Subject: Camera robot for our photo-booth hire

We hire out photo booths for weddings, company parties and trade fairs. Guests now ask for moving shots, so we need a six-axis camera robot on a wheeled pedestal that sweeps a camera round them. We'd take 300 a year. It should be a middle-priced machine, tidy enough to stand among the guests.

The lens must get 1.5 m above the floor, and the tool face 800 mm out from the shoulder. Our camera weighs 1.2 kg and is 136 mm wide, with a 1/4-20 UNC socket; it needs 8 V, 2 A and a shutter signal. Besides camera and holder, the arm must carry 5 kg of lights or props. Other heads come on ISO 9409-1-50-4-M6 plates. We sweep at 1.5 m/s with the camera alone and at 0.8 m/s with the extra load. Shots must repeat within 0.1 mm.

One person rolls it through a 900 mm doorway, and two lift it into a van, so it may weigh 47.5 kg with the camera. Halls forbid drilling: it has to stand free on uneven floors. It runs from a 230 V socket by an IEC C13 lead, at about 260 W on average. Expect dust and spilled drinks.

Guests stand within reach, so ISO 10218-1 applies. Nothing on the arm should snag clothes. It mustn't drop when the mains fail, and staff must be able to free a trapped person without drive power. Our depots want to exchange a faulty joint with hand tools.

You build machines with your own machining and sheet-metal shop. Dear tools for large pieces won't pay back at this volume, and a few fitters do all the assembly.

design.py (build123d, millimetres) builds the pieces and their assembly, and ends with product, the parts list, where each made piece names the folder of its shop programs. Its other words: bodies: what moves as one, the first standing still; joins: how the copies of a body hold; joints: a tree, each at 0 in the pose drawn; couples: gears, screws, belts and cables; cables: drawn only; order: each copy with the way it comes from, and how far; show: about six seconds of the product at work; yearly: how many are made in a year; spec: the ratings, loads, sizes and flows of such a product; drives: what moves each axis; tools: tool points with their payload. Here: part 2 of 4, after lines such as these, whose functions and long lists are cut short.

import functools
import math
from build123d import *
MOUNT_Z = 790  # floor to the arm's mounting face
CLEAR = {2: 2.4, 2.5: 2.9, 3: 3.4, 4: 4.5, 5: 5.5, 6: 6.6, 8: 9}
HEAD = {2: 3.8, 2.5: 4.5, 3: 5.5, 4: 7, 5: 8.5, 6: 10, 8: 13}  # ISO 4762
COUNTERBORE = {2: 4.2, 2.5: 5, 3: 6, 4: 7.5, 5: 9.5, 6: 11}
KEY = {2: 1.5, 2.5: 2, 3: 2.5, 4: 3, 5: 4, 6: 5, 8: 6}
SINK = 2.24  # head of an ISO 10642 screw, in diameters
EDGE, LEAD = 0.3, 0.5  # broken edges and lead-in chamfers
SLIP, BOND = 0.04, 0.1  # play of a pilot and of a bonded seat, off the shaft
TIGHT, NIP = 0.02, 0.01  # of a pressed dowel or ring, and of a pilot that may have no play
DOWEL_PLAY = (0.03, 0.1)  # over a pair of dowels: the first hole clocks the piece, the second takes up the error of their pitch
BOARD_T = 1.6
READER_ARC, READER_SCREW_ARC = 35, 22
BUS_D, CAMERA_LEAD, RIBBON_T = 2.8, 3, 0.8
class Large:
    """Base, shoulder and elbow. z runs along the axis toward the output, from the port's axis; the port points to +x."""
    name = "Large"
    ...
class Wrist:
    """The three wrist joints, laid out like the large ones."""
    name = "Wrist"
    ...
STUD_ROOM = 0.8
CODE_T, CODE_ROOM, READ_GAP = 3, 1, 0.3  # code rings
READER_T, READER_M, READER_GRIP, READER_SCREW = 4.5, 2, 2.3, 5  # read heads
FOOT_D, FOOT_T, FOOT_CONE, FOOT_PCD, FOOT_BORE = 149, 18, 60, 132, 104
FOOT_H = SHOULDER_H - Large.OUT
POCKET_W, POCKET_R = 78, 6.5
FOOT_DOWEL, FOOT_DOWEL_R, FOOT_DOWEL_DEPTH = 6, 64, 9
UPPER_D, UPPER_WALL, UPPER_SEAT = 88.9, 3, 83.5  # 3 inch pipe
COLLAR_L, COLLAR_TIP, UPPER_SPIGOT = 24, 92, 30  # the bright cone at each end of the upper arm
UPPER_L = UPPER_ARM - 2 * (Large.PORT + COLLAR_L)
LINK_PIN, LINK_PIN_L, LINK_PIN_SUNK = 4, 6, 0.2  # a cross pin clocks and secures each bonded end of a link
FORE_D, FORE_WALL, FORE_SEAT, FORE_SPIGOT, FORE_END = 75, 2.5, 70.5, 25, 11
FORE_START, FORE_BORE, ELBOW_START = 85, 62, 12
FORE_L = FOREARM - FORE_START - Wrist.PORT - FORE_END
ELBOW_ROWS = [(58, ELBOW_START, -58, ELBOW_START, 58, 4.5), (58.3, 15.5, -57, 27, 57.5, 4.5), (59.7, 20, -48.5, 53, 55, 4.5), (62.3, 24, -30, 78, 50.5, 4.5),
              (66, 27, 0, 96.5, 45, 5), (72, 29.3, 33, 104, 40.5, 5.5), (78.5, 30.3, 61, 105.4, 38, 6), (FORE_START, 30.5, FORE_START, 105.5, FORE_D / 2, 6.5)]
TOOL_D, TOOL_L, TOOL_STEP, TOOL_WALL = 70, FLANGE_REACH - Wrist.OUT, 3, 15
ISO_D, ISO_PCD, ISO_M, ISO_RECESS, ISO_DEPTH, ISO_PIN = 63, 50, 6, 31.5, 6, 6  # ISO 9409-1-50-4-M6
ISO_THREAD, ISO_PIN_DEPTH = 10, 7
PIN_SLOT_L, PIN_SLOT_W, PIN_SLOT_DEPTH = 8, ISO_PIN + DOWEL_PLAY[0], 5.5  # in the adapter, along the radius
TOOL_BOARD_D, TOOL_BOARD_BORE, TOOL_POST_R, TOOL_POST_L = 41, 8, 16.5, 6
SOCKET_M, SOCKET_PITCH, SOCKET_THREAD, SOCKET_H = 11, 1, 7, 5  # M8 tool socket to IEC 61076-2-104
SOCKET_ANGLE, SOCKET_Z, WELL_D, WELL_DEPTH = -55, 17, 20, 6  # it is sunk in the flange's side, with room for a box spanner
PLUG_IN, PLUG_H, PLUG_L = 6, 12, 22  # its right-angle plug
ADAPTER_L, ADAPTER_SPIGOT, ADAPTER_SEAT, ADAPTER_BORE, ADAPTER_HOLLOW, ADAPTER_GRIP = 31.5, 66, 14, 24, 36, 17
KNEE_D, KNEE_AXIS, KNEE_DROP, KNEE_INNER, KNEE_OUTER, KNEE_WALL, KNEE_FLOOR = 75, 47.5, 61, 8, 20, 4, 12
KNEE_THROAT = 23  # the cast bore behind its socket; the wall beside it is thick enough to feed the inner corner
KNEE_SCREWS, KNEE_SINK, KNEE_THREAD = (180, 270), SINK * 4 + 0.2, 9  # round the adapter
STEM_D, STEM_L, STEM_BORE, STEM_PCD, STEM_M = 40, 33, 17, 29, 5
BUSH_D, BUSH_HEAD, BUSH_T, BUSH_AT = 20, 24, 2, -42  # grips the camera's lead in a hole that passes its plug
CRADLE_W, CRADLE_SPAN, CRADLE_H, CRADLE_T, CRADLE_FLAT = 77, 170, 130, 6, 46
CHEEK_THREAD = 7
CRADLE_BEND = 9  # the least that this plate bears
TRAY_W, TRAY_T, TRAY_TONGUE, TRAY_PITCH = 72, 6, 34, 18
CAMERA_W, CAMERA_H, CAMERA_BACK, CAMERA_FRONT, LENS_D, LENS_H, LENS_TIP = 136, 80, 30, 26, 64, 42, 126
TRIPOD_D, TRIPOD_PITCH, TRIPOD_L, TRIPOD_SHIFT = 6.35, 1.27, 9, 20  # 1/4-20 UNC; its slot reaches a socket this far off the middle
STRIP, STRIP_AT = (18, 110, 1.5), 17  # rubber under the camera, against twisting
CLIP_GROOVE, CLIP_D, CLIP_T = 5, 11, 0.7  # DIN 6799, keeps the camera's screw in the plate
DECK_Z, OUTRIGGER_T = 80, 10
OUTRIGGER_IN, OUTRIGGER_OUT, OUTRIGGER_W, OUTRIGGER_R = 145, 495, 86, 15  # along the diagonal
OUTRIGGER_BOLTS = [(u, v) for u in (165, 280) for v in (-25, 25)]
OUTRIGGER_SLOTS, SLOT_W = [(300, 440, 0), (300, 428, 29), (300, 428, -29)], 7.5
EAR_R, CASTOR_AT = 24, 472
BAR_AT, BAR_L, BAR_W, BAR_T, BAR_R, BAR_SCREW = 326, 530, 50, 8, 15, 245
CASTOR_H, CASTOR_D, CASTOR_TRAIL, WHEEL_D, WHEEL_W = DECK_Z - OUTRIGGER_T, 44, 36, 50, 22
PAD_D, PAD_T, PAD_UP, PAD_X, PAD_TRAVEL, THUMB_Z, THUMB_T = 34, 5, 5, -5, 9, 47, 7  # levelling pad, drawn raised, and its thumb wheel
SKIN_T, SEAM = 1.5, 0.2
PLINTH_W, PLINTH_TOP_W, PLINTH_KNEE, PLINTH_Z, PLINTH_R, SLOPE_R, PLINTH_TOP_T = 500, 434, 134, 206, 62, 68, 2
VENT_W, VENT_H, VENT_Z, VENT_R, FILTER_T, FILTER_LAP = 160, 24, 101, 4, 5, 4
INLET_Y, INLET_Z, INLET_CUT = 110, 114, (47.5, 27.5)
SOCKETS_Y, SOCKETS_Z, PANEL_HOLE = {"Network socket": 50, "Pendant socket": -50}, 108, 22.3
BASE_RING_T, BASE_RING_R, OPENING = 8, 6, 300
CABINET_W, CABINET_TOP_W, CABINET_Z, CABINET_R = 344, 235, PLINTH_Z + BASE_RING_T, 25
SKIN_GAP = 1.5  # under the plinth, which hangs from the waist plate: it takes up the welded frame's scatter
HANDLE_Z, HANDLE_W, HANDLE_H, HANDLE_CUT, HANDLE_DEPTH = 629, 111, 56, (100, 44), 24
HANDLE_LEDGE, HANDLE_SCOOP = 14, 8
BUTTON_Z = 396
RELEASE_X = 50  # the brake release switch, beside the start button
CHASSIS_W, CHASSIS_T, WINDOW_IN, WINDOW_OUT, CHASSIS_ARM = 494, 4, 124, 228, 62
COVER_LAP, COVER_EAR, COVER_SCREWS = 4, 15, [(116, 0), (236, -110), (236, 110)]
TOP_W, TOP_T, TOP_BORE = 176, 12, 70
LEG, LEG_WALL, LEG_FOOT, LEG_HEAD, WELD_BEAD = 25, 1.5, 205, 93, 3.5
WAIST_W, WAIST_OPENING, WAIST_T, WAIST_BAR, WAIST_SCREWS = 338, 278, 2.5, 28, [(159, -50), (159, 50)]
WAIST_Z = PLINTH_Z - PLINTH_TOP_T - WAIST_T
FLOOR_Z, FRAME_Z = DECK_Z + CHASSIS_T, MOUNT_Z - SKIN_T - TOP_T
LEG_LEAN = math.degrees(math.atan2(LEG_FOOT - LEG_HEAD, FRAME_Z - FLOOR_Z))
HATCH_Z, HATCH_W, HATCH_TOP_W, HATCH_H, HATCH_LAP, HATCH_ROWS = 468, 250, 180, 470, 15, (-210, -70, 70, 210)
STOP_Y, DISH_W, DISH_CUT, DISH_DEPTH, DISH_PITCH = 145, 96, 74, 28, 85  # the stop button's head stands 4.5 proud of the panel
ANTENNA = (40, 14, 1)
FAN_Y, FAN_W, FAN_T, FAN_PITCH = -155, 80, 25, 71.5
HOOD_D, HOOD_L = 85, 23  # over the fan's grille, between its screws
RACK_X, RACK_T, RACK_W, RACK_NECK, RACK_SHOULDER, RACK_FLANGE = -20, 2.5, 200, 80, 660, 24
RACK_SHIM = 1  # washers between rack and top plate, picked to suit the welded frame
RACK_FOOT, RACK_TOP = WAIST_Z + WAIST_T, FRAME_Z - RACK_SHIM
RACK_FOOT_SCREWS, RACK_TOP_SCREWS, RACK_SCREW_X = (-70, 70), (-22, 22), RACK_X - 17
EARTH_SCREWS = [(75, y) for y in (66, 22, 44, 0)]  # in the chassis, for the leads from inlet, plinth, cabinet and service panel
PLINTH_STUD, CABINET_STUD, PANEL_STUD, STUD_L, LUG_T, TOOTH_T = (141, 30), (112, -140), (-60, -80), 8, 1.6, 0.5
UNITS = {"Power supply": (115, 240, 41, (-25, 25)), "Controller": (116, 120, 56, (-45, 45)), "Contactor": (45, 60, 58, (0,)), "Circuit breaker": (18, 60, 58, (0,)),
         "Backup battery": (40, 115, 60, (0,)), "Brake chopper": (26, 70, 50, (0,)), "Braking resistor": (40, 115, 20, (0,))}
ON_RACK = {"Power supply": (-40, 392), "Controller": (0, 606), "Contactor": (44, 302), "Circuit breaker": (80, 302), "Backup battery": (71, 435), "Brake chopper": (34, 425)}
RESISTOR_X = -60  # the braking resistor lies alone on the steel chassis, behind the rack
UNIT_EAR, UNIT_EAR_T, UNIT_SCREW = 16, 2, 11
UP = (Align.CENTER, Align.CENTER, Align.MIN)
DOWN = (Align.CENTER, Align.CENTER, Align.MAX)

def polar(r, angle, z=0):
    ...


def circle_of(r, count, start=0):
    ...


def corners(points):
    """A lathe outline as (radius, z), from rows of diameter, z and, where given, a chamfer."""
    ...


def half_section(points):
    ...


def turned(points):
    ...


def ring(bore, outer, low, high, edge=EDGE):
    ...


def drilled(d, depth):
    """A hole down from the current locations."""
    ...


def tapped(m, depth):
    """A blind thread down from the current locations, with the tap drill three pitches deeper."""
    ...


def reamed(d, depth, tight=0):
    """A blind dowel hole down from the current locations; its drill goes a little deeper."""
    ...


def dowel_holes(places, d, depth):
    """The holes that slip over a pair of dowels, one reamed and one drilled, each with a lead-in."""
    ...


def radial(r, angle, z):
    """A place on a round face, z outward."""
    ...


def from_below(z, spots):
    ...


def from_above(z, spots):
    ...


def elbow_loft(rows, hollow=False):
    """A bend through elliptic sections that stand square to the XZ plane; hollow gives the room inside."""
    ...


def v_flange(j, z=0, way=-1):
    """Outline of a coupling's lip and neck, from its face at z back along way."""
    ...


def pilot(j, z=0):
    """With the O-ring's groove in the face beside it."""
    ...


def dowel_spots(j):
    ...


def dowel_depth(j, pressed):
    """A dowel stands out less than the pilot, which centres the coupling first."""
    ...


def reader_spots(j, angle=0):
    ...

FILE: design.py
def brake_disc(j):
    top, hub, disc = j.CARRIER_END - 2.5, j.TAIL_D + 4.4, 2 * j.BRAKE_R - 5.6
    with BuildPart() as rotor:
        revolve(half_section([(0, top), (disc, top), (disc, top - 3), (hub, top - 3), (hub, top - 8), (0, top - 8)]), Axis.Z)
        with BuildSketch(Plane.XY.offset(top)):
            Circle(j.TAIL_D / 2)
            Rectangle(j.TAIL_FLATS + 0.05, j.TAIL_D + 1, mode=Mode.INTERSECT)
        extrude(amount=-8, mode=Mode.SUBTRACT)
    return rotor.part


def code_ring(j, bore):
    return ring(bore, j.CODE_D, -CODE_T, 0)


def read_head(j):
    """Its face z = 0 is screwed down; one of its two arcs lies against a register."""
    inner, outer = j.CODE_D + 2 * READ_GAP, j.BRAKE_D
    with BuildPart() as head:
        with BuildSketch(Plane.XZ.rotated((0, 0, -READER_ARC))):
            Polygon(*corners([(inner, 0, EDGE), (outer, 0, EDGE), (outer, -READER_T), (inner, -READER_T)]), align=None)
        revolve(axis=Axis.Z, revolution_arc=2 * READER_ARC)
        with Locations(from_below(-READER_GRIP, reader_spots(j))):
            drilled(CLEAR[READER_M], READER_GRIP)
            Cylinder(COUNTERBORE[READER_M] / 2, READER_T, align=UP, mode=Mode.SUBTRACT)
    return head.part


# ================================================================ foot and links
def foot_outline():
    j, shoulder = Large, FOOT_H - Large.NECK_L
    return [(j.PILOT_D, FOOT_H, LEAD), *v_flange(j, FOOT_H), (j.D, shoulder, EDGE), (j.D, FOOT_CONE), (FOOT_D, FOOT_T), (FOOT_D, 0, LEAD), (FOOT_BORE, 0, LEAD),
            (FOOT_BORE, shoulder - 12), (FOOT_BORE - 12, shoulder - 6), (j.PILOT_D, shoulder - 6, LEAD)]


def foot_bolts():
    return circle_of(FOOT_PCD / 2, 4, 45)


def foot_dowels():
    return circle_of(FOOT_DOWEL_R, 2)


def foot_pocket(reach=FOOT_D):
    """Plan of the pocket round one of the foot's bolts, open toward +x."""
    with BuildSketch() as pocket:
        Rectangle(reach, POCKET_W, align=(Align.MIN, Align.CENTER))
        Circle(Large.D / 2 + 0.2, mode=Mode.SUBTRACT)
        fillet(pocket.vertices().group_by(Axis.X)[0], POCKET_R)
    return pocket.sketch


def make_foot():
    with BuildPart() as foot:
        revolve(half_section(foot_outline()), Axis.Z)
        with BuildSketch(Plane.XY.offset(FOOT_T)):
            with PolarLocations(0, 4, 45):
                add(foot_pocket())
        extrude(amount=FOOT_H, mode=Mode.SUBTRACT)
        with Locations(from_above(FOOT_T, foot_bolts())):
            drilled(CLEAR[8], FOOT_T)
        dowel_holes(from_below(0, foot_dowels()), FOOT_DOWEL, FOOT_DOWEL_DEPTH)
        dowel_holes(from_above(FOOT_H, dowel_spots(Large)), Large.DOWEL, dowel_depth(Large, False))
    return foot.part


def upper_end_outline():
    j, spigot, end = Large, UPPER_SEAT - BOND, -COLLAR_L - UPPER_SPIGOT
    return [(j.PILOT_D - 6, j.PILOT_L, LEAD), *pilot(j), *v_flange(j), (j.PORT_D, -j.NECK_L, EDGE), (j.PORT_D, -j.NECK_L - 2), (COLLAR_TIP, -COLLAR_L), (spigot, -COLLAR_L),
            (spigot, end, 1), (spigot - 5, end, LEAD), (spigot - 5, -16), (j.PILOT_D - 6, -9)]


def fore_end_outline():
    j, spigot, end = Wrist, FORE_SEAT - BOND, -FORE_END - FORE_SPIGOT
    return [(j.PILOT_D - 6, j.PILOT_L, LEAD), *pilot(j), *v_flange(j), (FORE_D, -j.NECK_L, EDGE), (FORE_D, -FORE_END), (spigot, -FORE_END),
            (spigot, end, 1), (spigot - 5, end, LEAD), (spigot - 5, -FORE_END), (spigot - 9, 2 - FORE_END), (j.PILOT_D - 6, 2 - FORE_END, LEAD)]


# the cross pins' holes, in line with the couplings' dowels
UPPER_END_PIN, FORE_END_PIN = radial(UPPER_SEAT / 2, 90, -COLLAR_L - UPPER_SPIGOT / 2), radial(FORE_SEAT / 2, 90, -FORE_END - FORE_SPIGOT / 2)
ELBOW_PIN = Location((FORE_START + FORE_SPIGOT / 2, -FORE_SEAT / 2, Large.PORT), (90, 0, 0))
UPPER_PINS = [radial(UPPER_D / 2, 90, z) for z in (UPPER_SPIGOT / 2, UPPER_L - UPPER_SPIGOT / 2)]
FORE_PINS = [radial(FORE_D / 2, 90, z) for z in (FORE_SPIGOT / 2, FORE_L - FORE_SPIGOT / 2)]


def tube_end(j, outline, pin):
    with BuildPart() as end:
        revolve(half_section(outline), Axis.Z)
        with Locations(dowel_spots(j)):
            reamed(j.DOWEL, dowel_depth(j, True), TIGHT)
        with Locations(pin):
            drilled(LINK_PIN - TIGHT, LINK_PIN_L)
    return end.part


def make_upper_arm_end():
    return tube_end(Large, upper_end_outline(), UPPER_END_PIN)


def make_forearm_end():
    return tube_end(Wrist, fore_end_outline(), FORE_END_PIN)


def tube_outline(d, wall, seat, depth, length):
    bore, depth = d - 2 * wall, depth + 1
    return [(seat, length, LEAD), (d, length), (d, 0), (seat, 0, LEAD), (seat, depth), (bore, depth + 0.5), (bore, length - depth - 0.5), (seat, length - depth)]


UPPER_OUTLINE = tube_outline(UPPER_D, UPPER_WALL, UPPER_SEAT, UPPER_SPIGOT, UPPER_L)
FORE_OUTLINE = tube_outline(FORE_D, FORE_WALL, FORE_SEAT, FORE_SPIGOT, FORE_L)


def make_upper_arm_tube():
    with BuildPart() as tube:
        revolve(half_section(UPPER_OUTLINE), Axis.Z)
        with Locations(UPPER_PINS):
            drilled(LINK_PIN + DOWEL_PLAY[0], LINK_PIN_L)
    return tube.part


def make_forearm_tube():
    with BuildPart() as tube:
        revolve(half_section(FORE_OUTLINE), Axis.Z)
        with Locations(FORE_PINS):
            drilled(LINK_PIN + DOWEL_PLAY[0], LINK_PIN_L)
    return tube.part


def elbow_flange_outline():
    j = Large
    return [(j.PILOT_D, ELBOW_START), (j.D, ELBOW_START), (j.D, j.NECK_L), *v_flange(j, 0, 1)[::-1], (j.PILOT_D, 0, LEAD)]


def elbow_spigot_outline():
    """About the forearm's axis; z is the distance from the elbow's axis."""
    end = FORE_START + FORE_SPIGOT
    return [(FORE_BORE, end), (FORE_SEAT - BOND, end, 1), (FORE_SEAT - BOND, FORE_START), (FORE_BORE, FORE_START)]


def make_forearm_elbow():
    """A reducing bend from the elbow joint's output (z = 0) into the forearm (+x)."""
    with BuildPart() as elbow:
        add(elbow_loft(ELBOW_ROWS))
        add(elbow_loft(ELBOW_ROWS, True), mode=Mode.SUBTRACT)
        revolve(half_section(elbow_flange_outline()), Axis.Z)
        with Locations(Location((0, 0, Large.PORT), (0, 90, 0))):
            add(turned(elbow_spigot_outline()))
        dowel_holes(from_below(0, dowel_spots(Large)), Large.DOWEL, dowel_depth(Large, False))
        with Locations(ELBOW_PIN):
            drilled(LINK_PIN - TIGHT, LINK_PIN_L)
    return elbow.part


# ================================================================ tool flange and camera mount
def iso_spots():
    return circle_of(ISO_PCD / 2, 4, 45)


ISO_PIN_AT = polar(ISO_PCD / 2, 0)
TOOL_FLOOR = TOOL_L - TOOL_WALL
SOCKET_WELL = radial(TOOL_D / 2, 0, SOCKET_Z)


def from_socket(spots):
    """Places round the tool's axis as the tool flange has them: its socket lies on +x."""
    return [p.rotate(Axis.Z, -SOCKET_ANGLE) for p in spots]


def tool_flange_outline():
    j = Wrist
    return [(ISO_RECESS, TOOL_L, LEAD), (ISO_D, TOOL_L, LEAD), (ISO_D, TOOL_L - TOOL_STEP), (TOOL_D, TOOL_L - TOOL_STEP, LEAD), (TOOL_D, j.NECK_L, EDGE), *v_flange(j, 0, 1)[::-1],
            (j.PILOT_D, 0, LEAD), (j.PILOT_D, TOOL_FLOOR - 4), (j.PILOT_D - 3, TOOL_FLOOR), (0, TOOL_FLOOR), (0, TOOL_L - ISO_DEPTH), (ISO_RECESS, TOOL_L - ISO_DEPTH)]


TOOL_LEADS, TOOL_WIRE_PITCH, TOOL_WIRE_HOLE = {"power": (0, 7), "bus": (0, -6.5), "socket": (15, 0)}, 4.8, 1.6  # on the tool board: two soldered pigtails and a plug


def tool_posts():
    return circle_of(TOOL_POST_R, 2, 90)


def make_tool_flange():
    """Tool face to ISO 9409-1-50-4-M6, its recess closed and free; the tool board sits in its hollow, and the tool socket in its side."""
    with BuildPart() as flange:
        revolve(half_section(tool_flange_outline()), Axis.Z)
        with Locations(from_above(TOOL_L, from_socket(iso_spots()))):
            tapped(ISO_M, ISO_THREAD)
        with Locations(from_above(TOOL_L, from_socket([ISO_PIN_AT]))):
            reamed(ISO_PIN, ISO_PIN_DEPTH)
        dowel_holes(from_below(0, from_socket(dowel_spots(Wrist))), Wrist.DOWEL, dowel_depth(Wrist, False))
        with Locations(from_below(TOOL_FLOOR, from_socket(tool_posts()))):
            tapped(Wrist.POST_M, Wrist.POST_STUD + STUD_ROOM)
        with Locations(SOCKET_WELL):
            drilled(WELL_D, WELL_DEPTH)
            drilled(SOCKET_M, (TOOL_D - Wrist.PILOT_D) / 2 + 2)
    return flange.part


def make_tool_board():
    """Gives the camera 8 V and its shutter signal from the bus"""
    with BuildPart() as board:
        with BuildSketch():
            Circle(TOOL_BOARD_D / 2)
            Circle(TOOL_BOARD_BORE / 2, mode=Mode.SUBTRACT)
            with Locations(tool_posts()):
                Circle(Wrist.POST_M / 2 + 0.1, mode=Mode.SUBTRACT)
            with Locations(TOOL_LEADS["power"]):
                with GridLocations(TOOL_WIRE_PITCH, 0, 2, 1):
                    Circle(TOOL_WIRE_HOLE / 2, mode=Mode.SUBTRACT)
        extrude(amount=BOARD_T)
    return board.part


def make_tool_socket():
    with BuildPart() as socket:
        revolve(half_section([(0, 0), (SOCKET_M, 0), (SOCKET_M, -SOCKET_THREAD, LEAD), (0, -SOCKET_THREAD)]), Axis.Z)
        with BuildSketch():
            RegularPolygon(6.5, 6, major_radius=False)
        extrude(amount=SOCKET_H)
        with Locations((0, 0, SOCKET_H)):
            drilled(8, PLUG_IN + 1)
    return socket.part


def make_tool_plug():
    """Its lead leaves along +x."""
    with BuildPart() as plug:
        revolve(half_section([(0, PLUG_H + 5), (9, PLUG_H + 5, 1.5), (9, 7), (10, 7), (10, 0), (8, 0), (8, -PLUG_IN, LEAD), (0, -PLUG_IN)]), Axis.Z)
        with Locations(Location((0, 0, PLUG_H), (0, 90, 0))):
            add(turned([(0, PLUG_L), (5.5, PLUG_L), (8, PLUG_L - 10), (8, 0), (0, 0)]))
    return plug.part


def adapter_outline():
    spigot, top = ADAPTER_SPIGOT - SLIP, ADAPTER_L + ADAPTER_SEAT
    return [(ADAPTER_HOLLOW, top, LEAD), (spigot, top, 1), (spigot, ADAPTER_L), (TOOL_D, ADAPTER_L, EDGE), (TOOL_D, 2, LEAD), (ISO_D, 2), (ISO_D, 0, EDGE),
            (ISO_RECESS - SLIP, 0), (ISO_RECESS - SLIP, 1 - ISO_DEPTH, LEAD), (ADAPTER_BORE, 1 - ISO_DEPTH, LEAD), (ADAPTER_BORE, 3), (ADAPTER_HOLLOW, 3)]


def knee_screws(z, radius):
    """Radial places round the adapter's spigot, z outward."""
    return [radial(radius, angle, z + ADAPTER_SEAT / 2) for angle in KNEE_SCREWS]


def pin_slot():
    with BuildSketch() as slot:
        with Locations(ISO_PIN_AT):
            SlotOverall(PIN_SLOT_L, PIN_SLOT_W)
    return slot.sketch


def make_mount_adapter():
    """Mates with ISO 9409-1-50-4-M6. Its pilot alone centres it; the flange's pin stands in a radial slot, and only clocks it."""
    slot = pin_slot()
    with BuildPart() as adapter:
        revolve(half_section(adapter_outline()), Axis.Z)
        with Locations(from_above(ADAPTER_GRIP, iso_spots())):
            drilled(CLEAR[ISO_M], ADAPTER_GRIP)
            Cylinder(COUNTERBORE[ISO_M] / 2, ADAPTER_L, align=UP, mode=Mode.SUBTRACT)
        extrude(slot, amount=PIN_SLOT_DEPTH, mode=Mode.SUBTRACT)
        chamfer(adapter.edges(Select.LAST).group_by(Axis.Z)[0], LEAD)
        with Locations(knee_screws(ADAPTER_L, ADAPTER_SPIGOT / 2)):
            tapped(4, KNEE_THREAD)
    return adapter.part


KNEE_PIVOT = Vector(KNEE_D / 2 + KNEE_INNER, 0, KNEE_AXIS - KNEE_D / 2 - KNEE_INNER)


def knee_rows():
    """Sections that fan round the inner corner of the mount's elbow, out to its rounded outer corner."""
    side, rows = KNEE_D + KNEE_INNER, []
    centre = (side - KNEE_OUTER) * math.sqrt(2)
    for angle in (0, 7, 16, 26, 34, 40, 45, 50, 56, 64, 74, 83, 90):
        a, off = math.radians(angle), math.radians(abs(angle - 45))
        way, reach = Vector(-math.cos(a), 0, math.sin(a)), side / math.cos(math.pi / 4 - off)
        if reach * math.sin(math.pi / 4 - off) > side - KNEE_OUTER:
            reach = centre * math.cos(off) + math.sqrt(KNEE_OUTER ** 2 - (centre * math.sin(off)) ** 2)
        inner, outer = KNEE_PIVOT + way * KNEE_INNER, KNEE_PIVOT + way * reach
        rows.append((inner.X, inner.Z, outer.X, outer.Z, KNEE_D / 2, KNEE_WALL + 1))
    return rows


def stem_spots():
    return circle_of(STEM_PCD / 2, 4, 45)


KNEE_SOCKET = [(ADAPTER_SPIGOT + 2 * LEAD, 0), (ADAPTER_SPIGOT, LEAD), (ADAPTER_SPIGOT, ADAPTER_SEAT + 0.5), (ADAPTER_SPIGOT - 4, ADAPTER_SEAT + 0.5), (ADAPTER_SPIGOT - 4, KNEE_THROAT)]
KNEE_FOOT = Location((KNEE_DROP, 0, KNEE_AXIS), (0, 90, 0))  # the elbow's lower face, z outward


@functools.cache
def knee_skin():
    with BuildPart() as skin:
        add(elbow_loft(knee_rows()))
        extrude(skin.faces().filter_by(Plane.XY), amount=KNEE_PIVOT.Z, dir=(0, 0, -1))
        extrude(skin.faces().filter_by(Plane.YZ), amount=KNEE_DROP - KNEE_PIVOT.X, dir=(1, 0, 0))
    return skin.part


@functools.cache
def knee_room():
    with BuildPart() as room:
        add(elbow_loft(knee_rows(), True))
        extrude(room.faces().filter_by(Plane.YZ), amount=KNEE_DROP - KNEE_FLOOR - KNEE_PIVOT.X, dir=(1, 0, 0))
        split(bisect_by=Plane.XY.offset(KNEE_SOCKET[-1][1] - 1))
    return room.part


def make_mount_elbow():
    """A hollow casting that turns the camera mount through a right angle."""
    with BuildPart() as elbow:
        add(knee_skin())
        add(knee_room(), mode=Mode.SUBTRACT)
        revolve(half_section([(0, 0), *KNEE_SOCKET, (0, KNEE_SOCKET[-1][1])]), Axis.Z, mode=Mode.SUBTRACT)
        with Locations(KNEE_FOOT):
            with Locations(stem_spots()):
                drilled(STEM_M, KNEE_FLOOR + 1)
        with Locations(knee_screws(0, KNEE_D / 2)):
            add(turned([(0, 1), (KNEE_SINK + 2, 1), (CLEAR[4], (CLEAR[4] - KNEE_SINK) / 2), (CLEAR[4], -6), (0, -6)]), rotation=(0, 0, 45), mode=Mode.SUBTRACT)
    return elbow.part


STEM_OUTLINE = [(STEM_BORE, STEM_L, LEAD), (STEM_D, STEM_L, EDGE), (STEM_D, 0, EDGE), (STEM_BORE, 0, LEAD)]


def make_mount_stem():
    with BuildPart() as stem:
        revolve(half_section(STEM_OUTLINE), Axis.Z)
        with Locations(from_above(STEM_L, stem_spots())):
            drilled(CLEAR[STEM_M], STEM_L)
    return stem.part


CHEEK_DROP = CRADLE_H - math.sqrt(CRADLE_W ** 2 - CRADLE_FLAT ** 2) / 2  # centre of the cheeks' round ends


def tray_spots():
    return [Vector(x * TRAY_PITCH / 2, y * (CRADLE_SPAN - CRADLE_T) / 2) for x in (-1, 1) for y in (-1, 1)]


def make_cradle():
    """A bent U, its back on z = 0 and its round-ended cheeks toward +z."""
    with BuildPart() as cradle:
        with BuildSketch(Plane.YZ):
            with Locations((0, CRADLE_H)):
                RectangleRounded(CRADLE_SPAN, 2 * CRADLE_H, CRADLE_BEND + CRADLE_T)
                RectangleRounded(CRADLE_SPAN - 2 * CRADLE_T, 2 * (CRADLE_H - CRADLE_T), CRADLE_BEND, mode=Mode.SUBTRACT)
        extrude(amount=CRADLE_W / 2, both=True)
        with BuildSketch(Plane.XZ):
            with Locations((0, CHEEK_DROP)):
                Circle(CRADLE_W / 2)
                Rectangle(CRADLE_W, CRADLE_H, align=(Align.CENTER, Align.MAX))
            Rectangle(2 * CRADLE_W, 2 * CRADLE_H, mode=Mode.INTERSECT)
        extrude(amount=CRADLE_SPAN, both=True, mode=Mode.INTERSECT)
        with Locations((0, BUSH_AT, CRADLE_T)):
            drilled(BUSH_D, CRADLE_T)
        with Locations(from_above(CRADLE_T, stem_spots())):
            drilled(CLEAR[STEM_M], CRADLE_T)
        with Locations(from_above(CRADLE_H, tray_spots())):
            tapped(3, CHEEK_THREAD)
    return cradle.part


def make_cable_bush():
    """Its head lies on the cradle's inside, and its lip catches behind the cradle's back"""
    with BuildPart() as bush:
        revolve(half_section([(CAMERA_LEAD, CRADLE_T + BUSH_T), (BUSH_HEAD, CRADLE_T + BUSH_T, 1), (BUSH_HEAD, CRADLE_T), (BUSH_D, CRADLE_T), (BUSH_D, 0), (BUSH_D + 1, 0),
                              (BUSH_D - 2, -2 * BUSH_T), (CAMERA_LEAD, -2 * BUSH_T)]), Axis.Z)
    return bush.part


TRAY_L, TRAY_BODY, TRIPOD_GRIP, TRIPOD_HEAD = CRADLE_SPAN + 2, CRADLE_SPAN - 2 * CRADLE_T - 1, 3, 15


def make_camera_plate():
    """The camera stands on rubber strips on z = 0; two tongues lie on the cheeks' ends, and the screws' heads are sunk from +z."""
    with BuildPart() as plate:
        with BuildSketch() as plan:
            Rectangle(TRAY_W, TRAY_BODY)
            Rectangle(TRAY_TONGUE, TRAY_L)
            fillet(plan.vertices(), 3)
        extrude(amount=TRAY_T)
        with Locations(from_above(TRAY_T, tray_spots())):
            CounterSinkHole(CLEAR[3] / 2, SINK * 1.5, TRAY_T, 90)
        for z, width in ((0, CLEAR[6]), (TRIPOD_GRIP, TRIPOD_HEAD + 1)):
            with BuildSketch(Plane.XY.offset(z)):
                SlotCenterToCenter(2 * TRIPOD_SHIFT, width, rotation=90)
            extrude(amount=TRAY_T, mode=Mode.SUBTRACT)
    return plate.part


def make_camera():
    """Standing on z = 0 and looking along +x, with a 1/4-20 UNC socket."""
    with BuildPart() as camera:
        with BuildSketch(Plane.YZ.offset(-CAMERA_BACK)):
            RectangleRounded(CAMERA_W, CAMERA_H, 8, align=(Align.CENTER, Align.MIN))
        extrude(amount=CAMERA_BACK + CAMERA_FRONT)
        with BuildSketch(Plane.YZ.offset(-CAMERA_BACK)):  # viewfinder
            Polygon((-30, CAMERA_H - 1), (30, CAMERA_H - 1), (15, CAMERA_H + 24), (-15, CAMERA_H + 24), align=None)
        extrude(amount=CAMERA_BACK + CAMERA_FRONT + 8)
        with BuildSketch(Plane.XY.offset(4)):  # grip
            with Locations((CAMERA_FRONT, -51)):
                Ellipse(16, 14)
        extrude(amount=CAMERA_H - 12)
        with Locations((0, -48, CAMERA_H), (0, 48, CAMERA_H)):  # dials
            Cylinder(10, 7, align=UP)
        d, tip = LENS_D, LENS_TIP
        with Locations(Location((0, 0, LENS_H), (0, 90, 0))):
            add(turned([(0, CAMERA_FRONT - 1), (d + 4, CAMERA_FRONT - 1), (d + 4, 38, 1), (d, 38), (d, 70), (d - 2, 70), (d - 2, 72), (d + 1, 72), (d + 1, 102), (d - 1, 102), (d - 1, 106), (d + 1, 106),
                        (d + 1, 114), (d - 2, 114), (d - 2, 116), (d, 116), (d, tip, 1), (d - 6, tip), (d - 16, tip - 7), (d - 24, tip - 7), (d - 40, tip - 4), (0, tip - 3)]))
        with BuildSketch(Plane.XZ.offset(-d / 2 - 2)):  # the lens's switch panel
            with Locations((54, LENS_H)):
                RectangleRounded(18, 16, 3)
        extrude(amount=5)
        with Locations((54, d / 2 + 2, LENS_H)):
            Box(8, 2, 4)
        with Locations(from_below(0, [Vector()])):
            drilled(TRIPOD_D, 7)
    return camera.part


def make_tripod_screw():
    """Turned by a D-ring that folds flat round its head; a clip in its groove makes it captive."""
    top, groove = TRAY_T - TRIPOD_GRIP, -TRIPOD_GRIP - CLIP_T - 0.1
    with BuildPart() as screw:
        revolve(half_section([(0, top), (TRIPOD_HEAD - 5, top, EDGE), (TRIPOD_HEAD - 5, 1.2), (TRIPOD_HEAD, 1.2), (TRIPOD_HEAD, 0), (TRIPOD_D, 0), (TRIPOD_D, -TRIPOD_GRIP), (CLIP_GROOVE, -TRIPOD_GRIP),
                              (CLIP_GROOVE, groove), (TRIPOD_D, groove), (TRIPOD_D, -TRIPOD_L, LEAD), (0, -TRIPOD_L)]), Axis.Z)
        with Locations((0, 0, 2)):
            Torus(TRIPOD_HEAD / 2 - 1, 0.9)
    return screw.part


def make_screw_clip():
    with BuildPart() as clip:
        with BuildSketch():
            Circle(CLIP_D / 2)
            Circle(CLIP_GROOVE / 2, mode=Mode.SUBTRACT)
            Rectangle(CLIP_D, 0.82 * CLIP_GROOVE, align=(Align.MIN, Align.CENTER), mode=Mode.SUBTRACT)
        extrude(amount=CLIP_T)
    return clip.part


def make_camera_strip():
    with BuildPart() as strip:
        Box(*STRIP, align=DOWN)
    return strip.part


# ================================================================ pedestal
def on_diagonal(k):
    return Rot(0, 0, 45 + 90 * k)


def diagonal_spots(spots):
    return [(on_diagonal(k) * Pos(*spot)).position for k in range(4) for spot in spots]


def ear_spots():
    return [(Rot(0, 0, -45) * Pos(x, y)).position for x, y in ((BAR_AT, BAR_SCREW), (BAR_SCREW, BAR_AT))]

def make_outrigger():
    with BuildPart() as arm:
        with BuildSketch() as plan:
            with Locations(((OUTRIGGER_IN + OUTRIGGER_OUT) / 2, 0)):
                RectangleRounded(OUTRIGGER_OUT - OUTRIGGER_IN, OUTRIGGER_W, OUTRIGGER_R)
            ear = ear_spots()[1]
            with Locations((ear.X, 0)):
                SlotCenterToCenter(2 * ear.Y, 2 * EAR_R, rotation=90)
            fillet([v for v in plan.vertices() if abs(abs(v.Y) - OUTRIGGER_W / 2) < 0.1 and abs(v.X - ear.X) < EAR_R + 1], 6)
            for start, end, across in OUTRIGGER_SLOTS:
                with Locations(((start + end) / 2, across)):
                    SlotOverall(end - start, SLOT_W, mode=Mode.SUBTRACT)
        extrude(amount=-OUTRIGGER_T)
        with Locations(ear_spots()):
            drilled(CLEAR[6], OUTRIGGER_T)
        with Locations(OUTRIGGER_BOLTS):
            drilled(8, OUTRIGGER_T)
        with Locations((CASTOR_AT, 0)):
            drilled(10, OUTRIGGER_T)
    return arm.part


def make_tie_bar():
    with BuildPart() as bar:
        with BuildSketch():
            RectangleRounded(BAR_W, BAR_L, BAR_R)
        extrude(amount=BAR_T)
        with Locations((0, -BAR_SCREW, BAR_T), (0, BAR_SCREW, BAR_T)):
            CounterSinkHole(CLEAR[6] / 2, SINK * 3, BAR_T, 90)
    return bar.part


def make_castor_stem():
    """The upper race with its M10 stem; z = 0 is the floor."""
    return turned([(0, DECK_Z), (10, DECK_Z, LEAD), (10, CASTOR_H), (CASTOR_D - 4, CASTOR_H, LEAD), (CASTOR_D - 4, CASTOR_H - 4), (14, CASTOR_H - 4), (14, CASTOR_H - 12), (0, CASTOR_H - 12)])


def make_castor_body():
    """A die-cast fork, tapped for its levelling pad, whose thumb wheel shows in a window; the wheel trails toward +x."""
    top, axle, low, sill = CASTOR_H - 4.2, WHEEL_D / 2, PAD_UP + PAD_T, THUMB_Z - PAD_TRAVEL
    with BuildPart() as body:
        revolve(half_section([(0, top), (CASTOR_D, top, 2), (CASTOR_D, 34), (CASTOR_D + 6, 28), (CASTOR_D + 6, low, 1.5), (0, low)]), Axis.Z)
        with Locations((0, CASTOR_D / 2, axle)):  # toe lug, for swinging the castor outward
            Box(14, 26, 10)
        with BuildSketch(Plane.XZ):
            with BuildLine():
                Polyline((CASTOR_TRAIL + 10, axle), (CASTOR_TRAIL + 6, top - 16), (CASTOR_TRAIL - 12, top), (0, top), (0, 30), (CASTOR_TRAIL - 10, axle))
                RadiusArc((CASTOR_TRAIL - 10, axle), (CASTOR_TRAIL + 10, axle), -10)
            make_face()
        extrude(amount=WHEEL_W / 2 + 5, both=True)
        with Locations(Location((CASTOR_TRAIL, 0, axle), (90, 0, 0))):
            Cylinder(WHEEL_D / 2 + 1.5, WHEEL_W + 1, mode=Mode.SUBTRACT)
            Cylinder(4, WHEEL_W + 12)
            Cylinder(7, WHEEL_W + 14)
            Cylinder(7, WHEEL_W + 1, mode=Mode.SUBTRACT)
            Cylinder(4, WHEEL_W + 1)
        with Locations((PAD_X, 0, sill)):
            Cylinder(PAD_D / 2 + 0.5, PAD_TRAVEL + THUMB_T + 1, align=UP, mode=Mode.SUBTRACT)
            Box(CASTOR_D, CASTOR_D, PAD_TRAVEL + THUMB_T + 1, align=(Align.MAX, Align.CENTER, Align.MIN), mode=Mode.SUBTRACT)
            drilled(10, sill)
        with Locations((0, 0, top)):
            drilled(14.2, 8)
    return body.part


def make_castor_pad():
    """Rubber pad, M10 spindle and thumb wheel: it is screwed down until the castor's wheel hangs free."""
    with BuildPart() as pad:
        revolve(half_section([(0, THUMB_Z), (10, THUMB_Z), (10, PAD_UP + PAD_T), (PAD_D, PAD_UP + PAD_T), (PAD_D, PAD_UP, 1), (0, PAD_UP)]), Axis.Z)
        with BuildSketch(Plane.XY.offset(THUMB_Z)):
            Circle(PAD_D / 2)
            with PolarLocations(PAD_D / 2 + 1, 10):
                Circle(3, mode=Mode.SUBTRACT)
        extrude(amount=THUMB_T)
    return pad.part


def make_castor_wheel():
    with BuildPart() as wheel:
        Cylinder(WHEEL_D / 2, WHEEL_W)
        fillet(wheel.edges().filter_by(GeomType.CIRCLE), 3)
        Hole(4.1)
    return wheel.part


def on_sides(spots):
    return [(Rot(0, 0, 90 * k) * Pos(*spot)).position for k in range(4) for spot in spots]


def chassis_threads():
    """M4, for earth leads, floor covers and the braking resistor."""
    return [Vector(*spot) for spot in EARTH_SCREWS] + on_sides(COVER_SCREWS) + resistor_screws()


def make_chassis():
    """An X inside a rim, under the legs and over the outriggers"""
    flank = CHASSIS_ARM * math.sqrt(2)
    with BuildPart() as plate:
        with BuildSketch() as window:
            Polygon((WINDOW_IN, flank - WINDOW_IN), (WINDOW_OUT, flank - WINDOW_OUT), (WINDOW_OUT, WINDOW_OUT - flank), (WINDOW_IN, WINDOW_IN - flank), align=None)
            fillet(window.vertices(), 10)
        with BuildSketch():
            RectangleRounded(CHASSIS_W, CHASSIS_W, PLINTH_R - 3)
            with PolarLocations(0, 4):
                add(window.sketch, mode=Mode.SUBTRACT)
        extrude(plate.pending_faces[-1], amount=CHASSIS_T)
        with Locations(from_above(CHASSIS_T, diagonal_spots(OUTRIGGER_BOLTS))):
            drilled(CLEAR[8], CHASSIS_T)
        with Locations(from_above(CHASSIS_T, diagonal_spots([(LEG_FOOT, 0)]))):  # vents of the legs
            drilled(6, CHASSIS_T)
        with Locations(from_above(CHASSIS_T, chassis_threads())):
            drilled(4, CHASSIS_T)
    return plate.part


def make_floor_cover():
    """Shuts a window of the chassis from below against hands and dust, so that the fan draws its air through the filters"""
    flank, inner, outer = (CHASSIS_ARM - COVER_LAP) * math.sqrt(2), WINDOW_IN - COVER_EAR, WINDOW_OUT + COVER_EAR
    with BuildPart() as cover:
        with BuildSketch() as plan:
            Polygon((inner, flank - inner), (outer, flank - outer), (outer, outer - flank), (inner, inner - flank), align=None)
            fillet(plan.vertices(), 6)
            with Locations(COVER_SCREWS):
                Circle(CLEAR[4] / 2, mode=Mode.SUBTRACT)
        extrude(amount=SKIN_T)
    return cover.part


LEG_L = math.hypot(LEG_FOOT - LEG_HEAD, FRAME_Z - FLOOR_Z)


def make_leg():
    """Square tube with parallel mitres"""
    with BuildPart() as leg:
        with BuildSketch():
            RectangleRounded(LEG, LEG, 2 * LEG_WALL)
            RectangleRounded(LEG - 2 * LEG_WALL, LEG - 2 * LEG_WALL, LEG_WALL, mode=Mode.SUBTRACT)
        extrude(amount=LEG_L / 2 + LEG, both=True)
        for z, keep in ((-LEG_L / 2, Keep.TOP), (LEG_L / 2, Keep.BOTTOM)):
            split(bisect_by=Plane(Location((0, 0, z), (0, LEG_LEAN, 0))), keep=keep)
    return leg.part


def rack_feet():
    return [Vector(RACK_SCREW_X, y) for y in RACK_FOOT_SCREWS]


def leg_reach(z):
    """From the pedestal's middle to a leg's outer face."""
    return LEG_FOOT - (z - FLOOR_Z) * math.tan(math.radians(LEG_LEAN)) + LEG / 2 / math.cos(math.radians(LEG_LEAN))


def frame_opening(width):
    """Where plinth and cabinet pass over the frame. Its corners are relieved round the legs, for the weld beads on the waist plate and the frame's scatter"""
    room = WELD_BEAD + SKIN_GAP
    with BuildSketch() as opening:
        RectangleRounded(width, width, LEG - 2)
        with PolarLocations(leg_reach(WAIST_Z + WAIST_T) + room - LEG, 4, 45):
            Rectangle(2 * LEG, LEG + 2 * room)
        fillet([v for v in opening.vertices() if Vector(v).length > leg_reach(WAIST_Z)], WELD_BEAD)
    return opening.sketch


def make_waist_plate():
    """A ring welded round the legs, with a bar for the rack. Plinth and cabinet are screwed down on it, so that the cabinet carries the arm's twist as a closed box;
    its thin sides give the half millimetre by which the welded heights differ"""
    with BuildPart() as plate:
        with BuildSketch():
            RectangleRounded(WAIST_W, WAIST_W, CABINET_R)
            Rectangle(WAIST_OPENING, WAIST_OPENING, mode=Mode.SUBTRACT)
            with PolarLocations(leg_reach(WAIST_Z) - LEG, 4, 45):
                RectangleRounded(2 * LEG, LEG + 2 * SEAM, LEG_WALL, mode=Mode.SUBTRACT)
            with Locations((RACK_X - WAIST_BAR / 2, 0)):
                Rectangle(WAIST_BAR, WAIST_OPENING)
            with Locations(on_sides(WAIST_SCREWS)):
                Circle(CLEAR[6] / 2, mode=Mode.SUBTRACT)
            with Locations(rack_feet()):
                Circle(2, mode=Mode.SUBTRACT)
        extrude(amount=WAIST_T)
    return plate.part


def make_top_plate():
    """Carries the arm's foot"""
    with BuildPart() as plate:
        with BuildSketch():
            RectangleRounded(TOP_W, TOP_W, 10)
            Circle(TOP_BORE / 2, mode=Mode.SUBTRACT)
        extrude(amount=TOP_T)
        for d, spots in ((8, foot_bolts()), (FOOT_DOWEL - TIGHT, foot_dowels()), (5, [Vector(RACK_SCREW_X, y) for y in RACK_TOP_SCREWS])):
            with Locations(from_above(TOP_T, spots)):
                drilled(d, TOP_T)
    return plate.part


class Taper:
    """A square skin that leans inward, by the half widths of its inside at two heights and the radius of its corners."""

    def __init__(self, low, z0, high, z1, radius):
        self.low, self.z0, self.high, self.z1, self.radius = low, z0, high, z1, radius
        self.slope = (low - high) / (z1 - z0)
        self.lean = math.degrees(math.atan(self.slope))

    def half(self, z):
        return self.low - self.slope * (z - self.z0)

    def wall(self, angle, z):
        """On the outside of the wall that faces angle: x level, y up the wall, z outward."""
        return Location(Plane(polar(self.half(z), angle, z), x_dir=polar(1, angle + 90), z_dir=polar(1, angle, self.slope))) * Pos(0, 0, SKIN_T)

    def form(self):
        with BuildPart() as form:
            with BuildSketch(Plane.XY.offset(self.z0 - 50)):
                Rectangle(2 * self.half(self.z0 - 50), 2 * self.half(self.z0 - 50))
            extrude(amount=self.z1 - self.z0 + 100, taper=self.lean)
            fillet([e for e in form.edges() if abs((e % 0.5).Z) > 0.5], self.radius)
            split(bisect_by=Plane.XY.offset(self.z0))
            split(bisect_by=Plane.XY.offset(self.z1), keep=Keep.BOTTOM)
        return form.part

    def skin(self):
        """One sheet, with its welded seam in the middle of the +x wall."""
        with BuildPart() as skin:
            add(Solid.thicken(Shell([f for f in self.form().faces() if abs(f.normal_at().Z) < 0.9]), SKIN_T))
            Box(PLINTH_W, SEAM, 2 * MOUNT_Z, align=(Align.MIN, Align.CENTER, Align.MIN), mode=Mode.SUBTRACT)
        return skin.part

    def plan(self, z, grow=0):
        """The inside's outline at a height, its corners taken as round."""
        lean, tilt = math.radians(self.lean), math.atan(self.slope * math.sqrt(2))
        radius = self.radius * (math.sqrt(2) / math.cos(lean) - 1 / math.cos(tilt)) / (math.sqrt(2) - 1)
        return 2 * (self.half(z) + grow), radius + grow


CABINET = Taper(CABINET_W / 2 - SKIN_T, CABINET_Z, CABINET_TOP_W / 2 - SKIN_T, MOUNT_Z - SKIN_T - 0.25, CABINET_R - SKIN_T)
SLOPE = Taper(PLINTH_W / 2 - SKIN_T, PLINTH_KNEE, PLINTH_TOP_W / 2 - SKIN_T, PLINTH_Z - 0.6, SLOPE_R)
HANDLES = [CABINET.wall(angle, HANDLE_Z) for angle in (270, 90)]
HATCH = CABINET.wall(0, HATCH_Z)
BUTTON_Y = BUTTON_Z - HATCH_Z
CLINCH_HOLE = 5.4


def hatch_half(y, inset=0):
    """Half the service panel's width at a height on it."""
    return (HATCH_W + HATCH_TOP_W) / 4 - (HATCH_W - HATCH_TOP_W) / 2 * y / HATCH_H - inset


def hatch_outline(inset, radius):
    end = HATCH_H / 2 - inset
    with BuildSketch() as outline:
        Polygon(*[(side * hatch_half(y, inset), y) for side, y in ((-1, -end), (1, -end), (1, end), (-1, end))], align=None)
        fillet(outline.vertices(), radius)
    return outline.sketch


HATCH_SCREWS = [(side * hatch_half(y, HATCH_LAP / 2), y) for side in (-1, 1) for y in HATCH_ROWS]


def make_cabinet():
    opening = hatch_outline(HATCH_LAP, 8)
    with BuildPart() as cabinet:
        add(CABINET.skin())
        with BuildSketch(*HANDLES):
            RectangleRounded(*HANDLE_CUT, 3)
        with BuildSketch(HATCH):
            add(opening)
            with Locations(HATCH_SCREWS):
                Circle(CLINCH_HOLE / 2)
            with Locations(CABINET_STUD):
                Circle(2)
        extrude(amount=2 * SKIN_T, both=True, mode=Mode.SUBTRACT)
    return cabinet.part


def make_cabinet_lid():
    width, radius = CABINET.plan(CABINET.z1, SKIN_T)
    with BuildPart() as lid:
        with BuildSketch():
            RectangleRounded(width, width, radius)
            Circle(TOP_BORE / 2 + 2, mode=Mode.SUBTRACT)
            with Locations(foot_bolts() + foot_dowels()):
                Circle(CLEAR[8] / 2, mode=Mode.SUBTRACT)
        extrude(amount=SKIN_T)
    return lid.part


def make_cabinet_base():
    """The cabinet's rim, rounded under; it is tapped for the screws that come up through the waist plate."""
    (width, radius), opening = CABINET.plan(CABINET_Z, SKIN_T), frame_opening(OPENING)
    with BuildPart() as rim:
        with BuildSketch():
            RectangleRounded(width, width, radius)
            add(opening, mode=Mode.SUBTRACT)
        extrude(amount=BASE_RING_T)
        fillet(rim.faces().sort_by(Axis.Z)[0].outer_wire().edges(), BASE_RING_R)
        with Locations(from_below(0, on_sides(WAIST_SCREWS))):
            drilled(5, BASE_RING_T)
    return rim.part


def make_plinth_slope():
    return SLOPE.skin()


def make_plinth_top():
    (width, radius), opening = SLOPE.plan(SLOPE.z1, -0.2), frame_opening(OPENING - 4)
    with BuildPart() as top:
        with BuildSketch():
            RectangleRounded(width, width, radius)
            add(opening, mode=Mode.SUBTRACT)
            with Locations(on_sides(WAIST_SCREWS)):
                Circle(CLEAR[6] / 2, mode=Mode.SUBTRACT)
            with Locations(PLINTH_STUD):  # tab for the earth lead
                RectangleRounded(24, 18, 4)
                Circle(2, mode=Mode.SUBTRACT)
        extrude(amount=PLINTH_TOP_T)
    return top.part


def skirt_wall(angle, z, along=0):
    return Location(Plane(polar(PLINTH_W / 2, angle, z), x_dir=polar(1, angle + 90), z_dir=polar(1, angle))) * Pos(along, 0, 0)


VENTS = [skirt_wall(angle, VENT_Z) for angle in (270, 90)]
INLET = skirt_wall(0, INLET_Z, INLET_Y)
SOCKETS = {name: skirt_wall(0, SOCKETS_Z, y) for name, y in SOCKETS_Y.items()}
SKIRT_Z, SKIRT_TOP = DECK_Z + SKIN_GAP, PLINTH_KNEE - 0.1


def make_plinth_skirt():
    with BuildPart() as skirt:
        with BuildSketch(Plane.XY.offset(SKIRT_Z)):
            RectangleRounded(PLINTH_W, PLINTH_W, PLINTH_R)
            RectangleRounded(PLINTH_W - 2 * SKIN_T, PLINTH_W - 2 * SKIN_T, PLINTH_R - SKIN_T, mode=Mode.SUBTRACT)
            Rectangle(PLINTH_W, SEAM, align=(Align.MIN, Align.CENTER), mode=Mode.SUBTRACT)
        extrude(amount=SKIRT_TOP - SKIRT_Z)
        with BuildSketch(*VENTS):
            RectangleRounded(VENT_W, VENT_H, VENT_R)
        with BuildSketch(INLET):  # cut-out of a C14 inlet
            RectangleRounded(*INLET_CUT, 2)
        with BuildSketch(*SOCKETS.values()):
            Circle(PANEL_HOLE / 2)
        extrude(amount=2 * SKIN_T, both=True, mode=Mode.SUBTRACT)
    return skirt.part


def make_filter_pad():
    """Open-cell foam behind a slot of the plinth, where the cooling air comes in; it is vacuumed through the slot."""
    with BuildPart() as pad:
        with BuildSketch():
            RectangleRounded(VENT_W + 4 * FILTER_LAP, VENT_H + 2 * FILTER_LAP, 3)
        extrude(amount=FILTER_T)
    return pad.part


def square_of(pitch, y=0):
    return [(a * pitch / 2, y + b * pitch / 2) for a in (-1, 1) for b in (-1, 1)]


def make_service_panel():
    """With the start button, the brake release switch, the stop button's dish and the fan's grille"""
    outline = hatch_outline(0, 10)
    with BuildPart() as panel:
        with BuildSketch():
            add(outline)
            with Locations(HATCH_SCREWS + square_of(DISH_PITCH, STOP_Y) + square_of(FAN_PITCH, FAN_Y)):
                Circle(CLEAR[4] / 2, mode=Mode.SUBTRACT)
            with Locations((0, STOP_Y)):
                RectangleRounded(DISH_CUT - 4, DISH_CUT - 4, 6, mode=Mode.SUBTRACT)
            with Locations((0, BUTTON_Y), (RELEASE_X, BUTTON_Y)):
                Circle(9.6, mode=Mode.SUBTRACT)
            with Locations(PANEL_STUD):
                Circle(2, mode=Mode.SUBTRACT)
            for y in range(-32, 33, 8):
                with Locations((0, FAN_Y + y)):
                    SlotOverall(round(2 * math.sqrt((FAN_W / 2 - 2) ** 2 - y * y)), 5, mode=Mode.SUBTRACT)
        extrude(amount=SKIN_T)
    return panel.part


def make_fan_hood():
    """A strip rolled to a half circle and welded to a round front; it sheds a splash from the fan's grille, and the air leaves below"""
    with BuildPart() as hood:
        with BuildSketch():
            Circle(HOOD_D / 2)
            Circle(HOOD_D / 2 - SKIN_T, mode=Mode.SUBTRACT)
            Rectangle(2 * HOOD_D, HOOD_D, align=(Align.CENTER, Align.MAX), mode=Mode.SUBTRACT)
        extrude(amount=HOOD_L - SKIN_T)
        with BuildSketch(Plane.XY.offset(HOOD_L - SKIN_T)):
            Circle(HOOD_D / 2)
        extrude(amount=SKIN_T)
    return hood.part


def ear_screws(name):
    _, height, _, across = UNITS[name]
    return [(y, end * (height / 2 + UNIT_SCREW)) for y in across for end in (-1, 1)]


def unit_screws():
    return [(y + dy, z + dz) for name, (y, z) in ON_RACK.items() for dy, dz in ear_screws(name)]


def resistor_screws():
    return [Vector(RESISTOR_X + dx, dy) for dx, dy in ear_screws("Braking resistor")]


def make_rack():
    """A flanged plate between waist plate and top plate that carries the electrics"""
    with BuildPart() as rack:
        with BuildSketch(Plane.XZ):
            with Locations((RACK_X, (RACK_FOOT + RACK_TOP) / 2)):
                RectangleRounded(4 * RACK_FLANGE, RACK_TOP - RACK_FOOT, 2 * RACK_T, align=(Align.MAX, Align.CENTER))
            with Locations((RACK_X - RACK_T, (RACK_FOOT + RACK_TOP) / 2)):
                RectangleRounded(5 * RACK_FLANGE, RACK_TOP - RACK_FOOT - 2 * RACK_T, RACK_T, align=(Align.MAX, Align.CENTER), mode=Mode.SUBTRACT)
        extrude(amount=RACK_W / 2, both=True)
        split(bisect_by=Plane.YZ.offset(RACK_X - RACK_FLANGE))
        with BuildSketch(Plane.YZ):
            for side in (-1, 1):
                Polygon(*[(side * y, z) for y, z in ((RACK_W / 2, RACK_SHOULDER), (RACK_W / 2, RACK_TOP), (RACK_NECK / 2, RACK_TOP), (RACK_NECK / 2, RACK_SHOULDER + 50))][::side], align=None)
            with Locations(unit_screws()):
                Circle(CLINCH_HOLE / 2)
        extrude(amount=RACK_W, both=True, mode=Mode.SUBTRACT)
        for m, z, spots in ((4, RACK_FOOT + RACK_T, RACK_FOOT_SCREWS), (5, RACK_TOP, RACK_TOP_SCREWS)):
            with Locations([(RACK_SCREW_X, y, z) for y in spots]):
                drilled(CLEAR[m], RACK_T)
    return rack.part


# ---------------------------------------------------------------- bought parts of the pedestal
def snap_barbs(half_width, length):
    """Two wedges that spring out behind a skin, at +x and -x."""
    with BuildPart() as barbs:
        with BuildSketch(Plane.XZ):
            for side in (-1, 1):
                Polygon(*[(side * x, z) for x, z in ((half_width - 0.5, -SKIN_T - 0.1), (half_width - 0.5, -SKIN_T - 7), (half_width + 0.6, -SKIN_T - 0.1))][::side], align=None)
        extrude(amount=length / 2, both=True)
    return barbs.part


def make_handle():
    width, height = HANDLE_CUT
    with BuildPart() as handle:
        with BuildSketch():
            RectangleRounded(HANDLE_W, HANDLE_H, 2)
        extrude(amount=2)
        chamfer(handle.faces().sort_by(Axis.Z)[-1].edges(), 1)
        with BuildSketch():
            RectangleRounded(width - 0.4, height - 0.4, 3)
        extrude(amount=-HANDLE_DEPTH)
        add(snap_barbs(width / 2, 16))
        with BuildSketch(Plane.XY.offset(2)):
            RectangleRounded(width - 4.4, height - 4.4, 1.5)
        extrude(amount=-HANDLE_DEPTH, mode=Mode.SUBTRACT)
        with Locations((0, height / 2 - 2, 0)):  # the ledge that the fingers hook behind
            Box(width - 4, HANDLE_LEDGE, 3, align=(Align.CENTER, Align.MAX, Align.MAX))
        with BuildSketch(Plane.YZ):  # the scoop under it
            Polygon((2 - height / 2, 0), (2 - height / 2, 1 - HANDLE_DEPTH), (2 + HANDLE_SCOOP - height / 2, 1 - HANDLE_DEPTH), align=None)
        extrude(amount=width / 2 - 2, both=True)
    return handle.part


def make_mains_inlet():
    """IEC 60320 C14 with fuse drawer and switch; its terminals lie in a filter can."""
    width, height = INLET_CUT
    with BuildPart() as inlet:
        with BuildSketch():
            RectangleRounded(width + 4, height + 3.5, 2)
        extrude(amount=3)
        with BuildSketch():
            RectangleRounded(width - 0.4, height - 0.4, 2.3)
        extrude(amount=-36)
        add(snap_barbs(width / 2, 8))
        with BuildSketch(Plane.XY.offset(3)):
            with Locations(Location((-13.5, 0), 90)):
                Polygon((-12.3, -8.3), (12.3, -8.3), (12.3, 3.3), (7.3, 8.3), (-7.3, 8.3), (-12.3, 3.3), align=None)
        extrude(amount=-16.5, mode=Mode.SUBTRACT)
        with Locations((-11.5, -7, -14), (-11.5, 7, -14), (-15.5, 0, -14)):
            Box(4, 2, 15.5, align=UP)
        with Locations(Location((14, 0, 3), (9, 0, 0))):
            Box(12, 18, 5)  # rocker
        with Locations((0.3, 0, 3)):
            Box(7, 23, 1)  # fuse drawer
    return inlet.part


def rack_unit(name):
    """A closed unit on its back (z = 0), with a mounting ear and a covered terminal block at each end"""
    width, height, depth, _ = UNITS[name]
    with BuildPart() as unit:
        with BuildSketch():
            RectangleRounded(width, height, 2)
        extrude(amount=depth)
        with Locations((0, -height / 2, depth / 2), (0, height / 2, depth / 2)):
            Box(0.7 * width, 12, depth / 2)
        with Locations((0, 0, depth)):
            with GridLocations(8, 1, int(width // 8) - 1, 1):
                Box(4, 0.7 * height, 4, mode=Mode.SUBTRACT)  # cooling ribs
        with BuildSketch():
            RectangleRounded(width, height + 2 * UNIT_EAR, 2)
            with Locations(ear_screws(name)):
                Circle(CLEAR[4] / 2, mode=Mode.SUBTRACT)
        extrude(amount=UNIT_EAR_T)
    return unit.part


def make_fan():
    with BuildPart() as fan:
        with BuildSketch():
            RectangleRounded(FAN_W, FAN_W, 5)
            Circle(FAN_W / 2 - 2, mode=Mode.SUBTRACT)
            with Locations(square_of(FAN_PITCH)):
                Circle(CLEAR[4] / 2, mode=Mode.SUBTRACT)
        extrude(amount=-FAN_T)
        with Locations((0, 0, -2)):
            Cylinder(16, FAN_T - 2, align=DOWN)
        with Locations((0, 0, -FAN_T)):
            for angle in (0, 90):
                Box(FAN_W - 2, 3, 2, rotation=(0, 0, angle), align=UP)
        with Locations((0, 0, 1 - FAN_T / 2)):
            with PolarLocations(25, 7):
                Box(22, 18, 1.2, rotation=(40, 0, 0))
    return fan.part


def make_stop_dish():
    with BuildPart() as dish:
        with BuildSketch():
            RectangleRounded(DISH_W, DISH_W, 5)
            with Locations(square_of(DISH_PITCH)):
                Circle(CLEAR[4] / 2, mode=Mode.SUBTRACT)
        extrude(amount=-SKIN_T)
        with BuildSketch():
            RectangleRounded(DISH_CUT, DISH_CUT, 8)
        extrude(amount=-DISH_DEPTH - SKIN_T)
        with BuildSketch():
            RectangleRounded(DISH_CUT - 2 * SKIN_T, DISH_CUT - 2 * SKIN_T, 8 - SKIN_T)
        extrude(amount=-DISH_DEPTH, mode=Mode.SUBTRACT)
        Hole(PANEL_HOLE / 2)
    return dish.part


def make_stop_button():
    return turned([(0, 34), (30, 34), (40, 29), (40, 20, 1), (22, 18), (22, 9), (29.5, 9, 1), (29.5, 0), (22, 0), (22, -13), (19, -13), (19, -42), (0, -42)])


def panel_socket_body():
    return turned([(0, 2.5), (27, 2.5, 1), (27, 0), (22, 0), (22, -13), (19, -13), (19, -30), (0, -30)])


def make_network_socket():
    """RJ45 to IEC 60603-7"""
    body = panel_socket_body()
    with BuildPart() as socket:
        add(body)
        with BuildSketch(Plane.XY.offset(2.5)):
            Rectangle(11.9, 7)
            Rectangle(4, 6.5, align=(Align.CENTER, Align.MAX))
        extrude(amount=-14, mode=Mode.SUBTRACT)
    return socket.part


def make_pendant_socket():
    """Keyed push-pull socket for the operator's hand box"""
    body = panel_socket_body()
    with BuildPart() as socket:
        add(body)
        with BuildSketch(Plane.XY.offset(2.5)):
            Circle(7.5)
            Rectangle(2, 8.5, align=(Align.CENTER, Align.MIN))
            Circle(5.5, mode=Mode.SUBTRACT)
            with PolarLocations(3.8, 8):
                Circle(0.5)
        extrude(amount=-10, mode=Mode.SUBTRACT)
    return socket.part


def make_antenna():
    """Stuck to the back of a plastic handle, which is its window through the cabinet"""
    with BuildPart() as antenna:
        Box(*ANTENNA, align=DOWN)
    return antenna.part


def make_start_button():
    return turned([(0, 3), (14, 3, LEAD), (14, 2.5), (19, 2.5), (22, 1), (22, 0), (19, 0), (19, -13), (16, -13), (16, -32), (0, -32)])


# ================================================================ fasteners
def hex_socket(z, across, depth):
    with BuildSketch(Plane.XY.offset(z)) as socket:
        RegularPolygon(across / 2, 6, major_radius=False)
    extrude(socket.sketch, amount=-depth, mode=Mode.SUBTRACT)


def screw(standard, m, length):
    tip, button = min(0.12 * m, 0.6), {2.5: 4.7, 3: 5.7, 4: 7.6}.get(m, 0)
    head, top, key = {"ISO4762": ([(HEAD[m], m, m / 10), (HEAD[m], 0), (m, 0)], m, KEY[m]),
                      "ISO7380": ([(0.42 * button, 0.55 * m), (0.75 * button, 0.42 * m), (0.92 * button, 0.22 * m), (button, 0.08 * m), (button, 0), (m, 0)], 0.55 * m, 0.62 * m),
                      "ISO10642": ([(SINK * m, 0), (m, (1 - SINK) * m / 2)], 0, 0.65 * m)}[standard]
    with BuildPart() as part:
        revolve(half_section([(0, top), *head, (m, -length, tip), (0, -length)]), Axis.Z)
        hex_socket(top, key, 0.55 * m if standard == "ISO4762" else 0.35 * m)
    return part.part


def nut(m, across, height):
    with BuildPart() as part:
        with BuildSketch():
            RegularPolygon(across / 2, 6, major_radius=False)
            Circle(m / 2, mode=Mode.SUBTRACT)
        extrude(amount=height)
    return part.part


def standoff_thread(m, length):
    return min(2.6 * m, length - 1)


def standoff(m, across, length, stud):
    with BuildPart() as post:
        with BuildSketch():
            RegularPolygon(across / 2, 6, major_radius=False, rotation=30)
        extrude(amount=length)
        revolve(half_section([(0, 0), (m, 0), (m, -stud, EDGE), (0, -stud)]), Axis.Z)
        with Locations((0, 0, length)):
            drilled(m, standoff_thread(m, length))
    return post.part


def set_screw(m, length):
    with BuildPart() as part:
        revolve(half_section([(0, 0), (m, 0), (m, -length, 0.12 * m), (0, -length)]), Axis.Z)
        hex_socket(0, m / 2, 0.52 * m)
    return part.part


def dowel(d, length):
    return turned([(0, length), (d, length, d / 10), (d, 0, d / 10), (0, 0)])


def o_ring(bore, cord):
    with BuildPart() as part:
        Torus((bore + cord) / 2, cord / 2)
    return part.part


def make_wing_nut():
    with BuildPart() as wing:
        Cone(6, 4.8, 7.8, align=UP)
        with BuildSketch(Plane.XZ):
            Polygon((5, 2.7), (15, 12), (14.5, 15.6), (10, 15.6), (4, 7.8), (-4, 7.8), (-10, 15.6), (-14.5, 15.6), (-15, 12), (-5, 2.7), align=None)
        extrude(amount=1.2, both=True)
        Hole(3)
    return wing.part


def make_earth_lug():
    """A ring terminal whose wire leaves along +x."""
    with BuildPart() as lug:
        with BuildSketch():
            with Locations((2, 0)):
                SlotOverall(12, 8)
            Circle(2.15, mode=Mode.SUBTRACT)
        extrude(amount=LUG_T)
        with Locations(Location((7, 0, 2.15), (0, 90, 0))):
            Cylinder(2.1, 7, align=UP)
    return lug.part


def make_toothed_washer():
    """As it is pressed flat; its teeth bite through the oxide under an earth lug."""
    with BuildPart() as washer:
        with BuildSketch():
            Circle(4)
            Circle(2.15, mode=Mode.SUBTRACT)
            with PolarLocations(4, 11):
                Rectangle(2, 0.3, mode=Mode.SUBTRACT)
        extrude(amount=TOOTH_T)
    return washer.part


def make_earth_stud():
    """Self-clinching: its ribbed head is pressed flush into the sheet, and is left out"""
    return turned([(0, STUD_L), (4, STUD_L, 0.48), (4, 0), (0, 0)])


def make_rack_shim():
    return turned([(5.3, RACK_SHIM), (10, RACK_SHIM), (10, 0), (5.3, 0)])


def make_clinch_nut():
    return turned([(4, 2), (7.9, 2), (7.9, 0), (CLINCH_HOLE, 0), (CLINCH_HOLE, -0.9), (4, -0.9)])
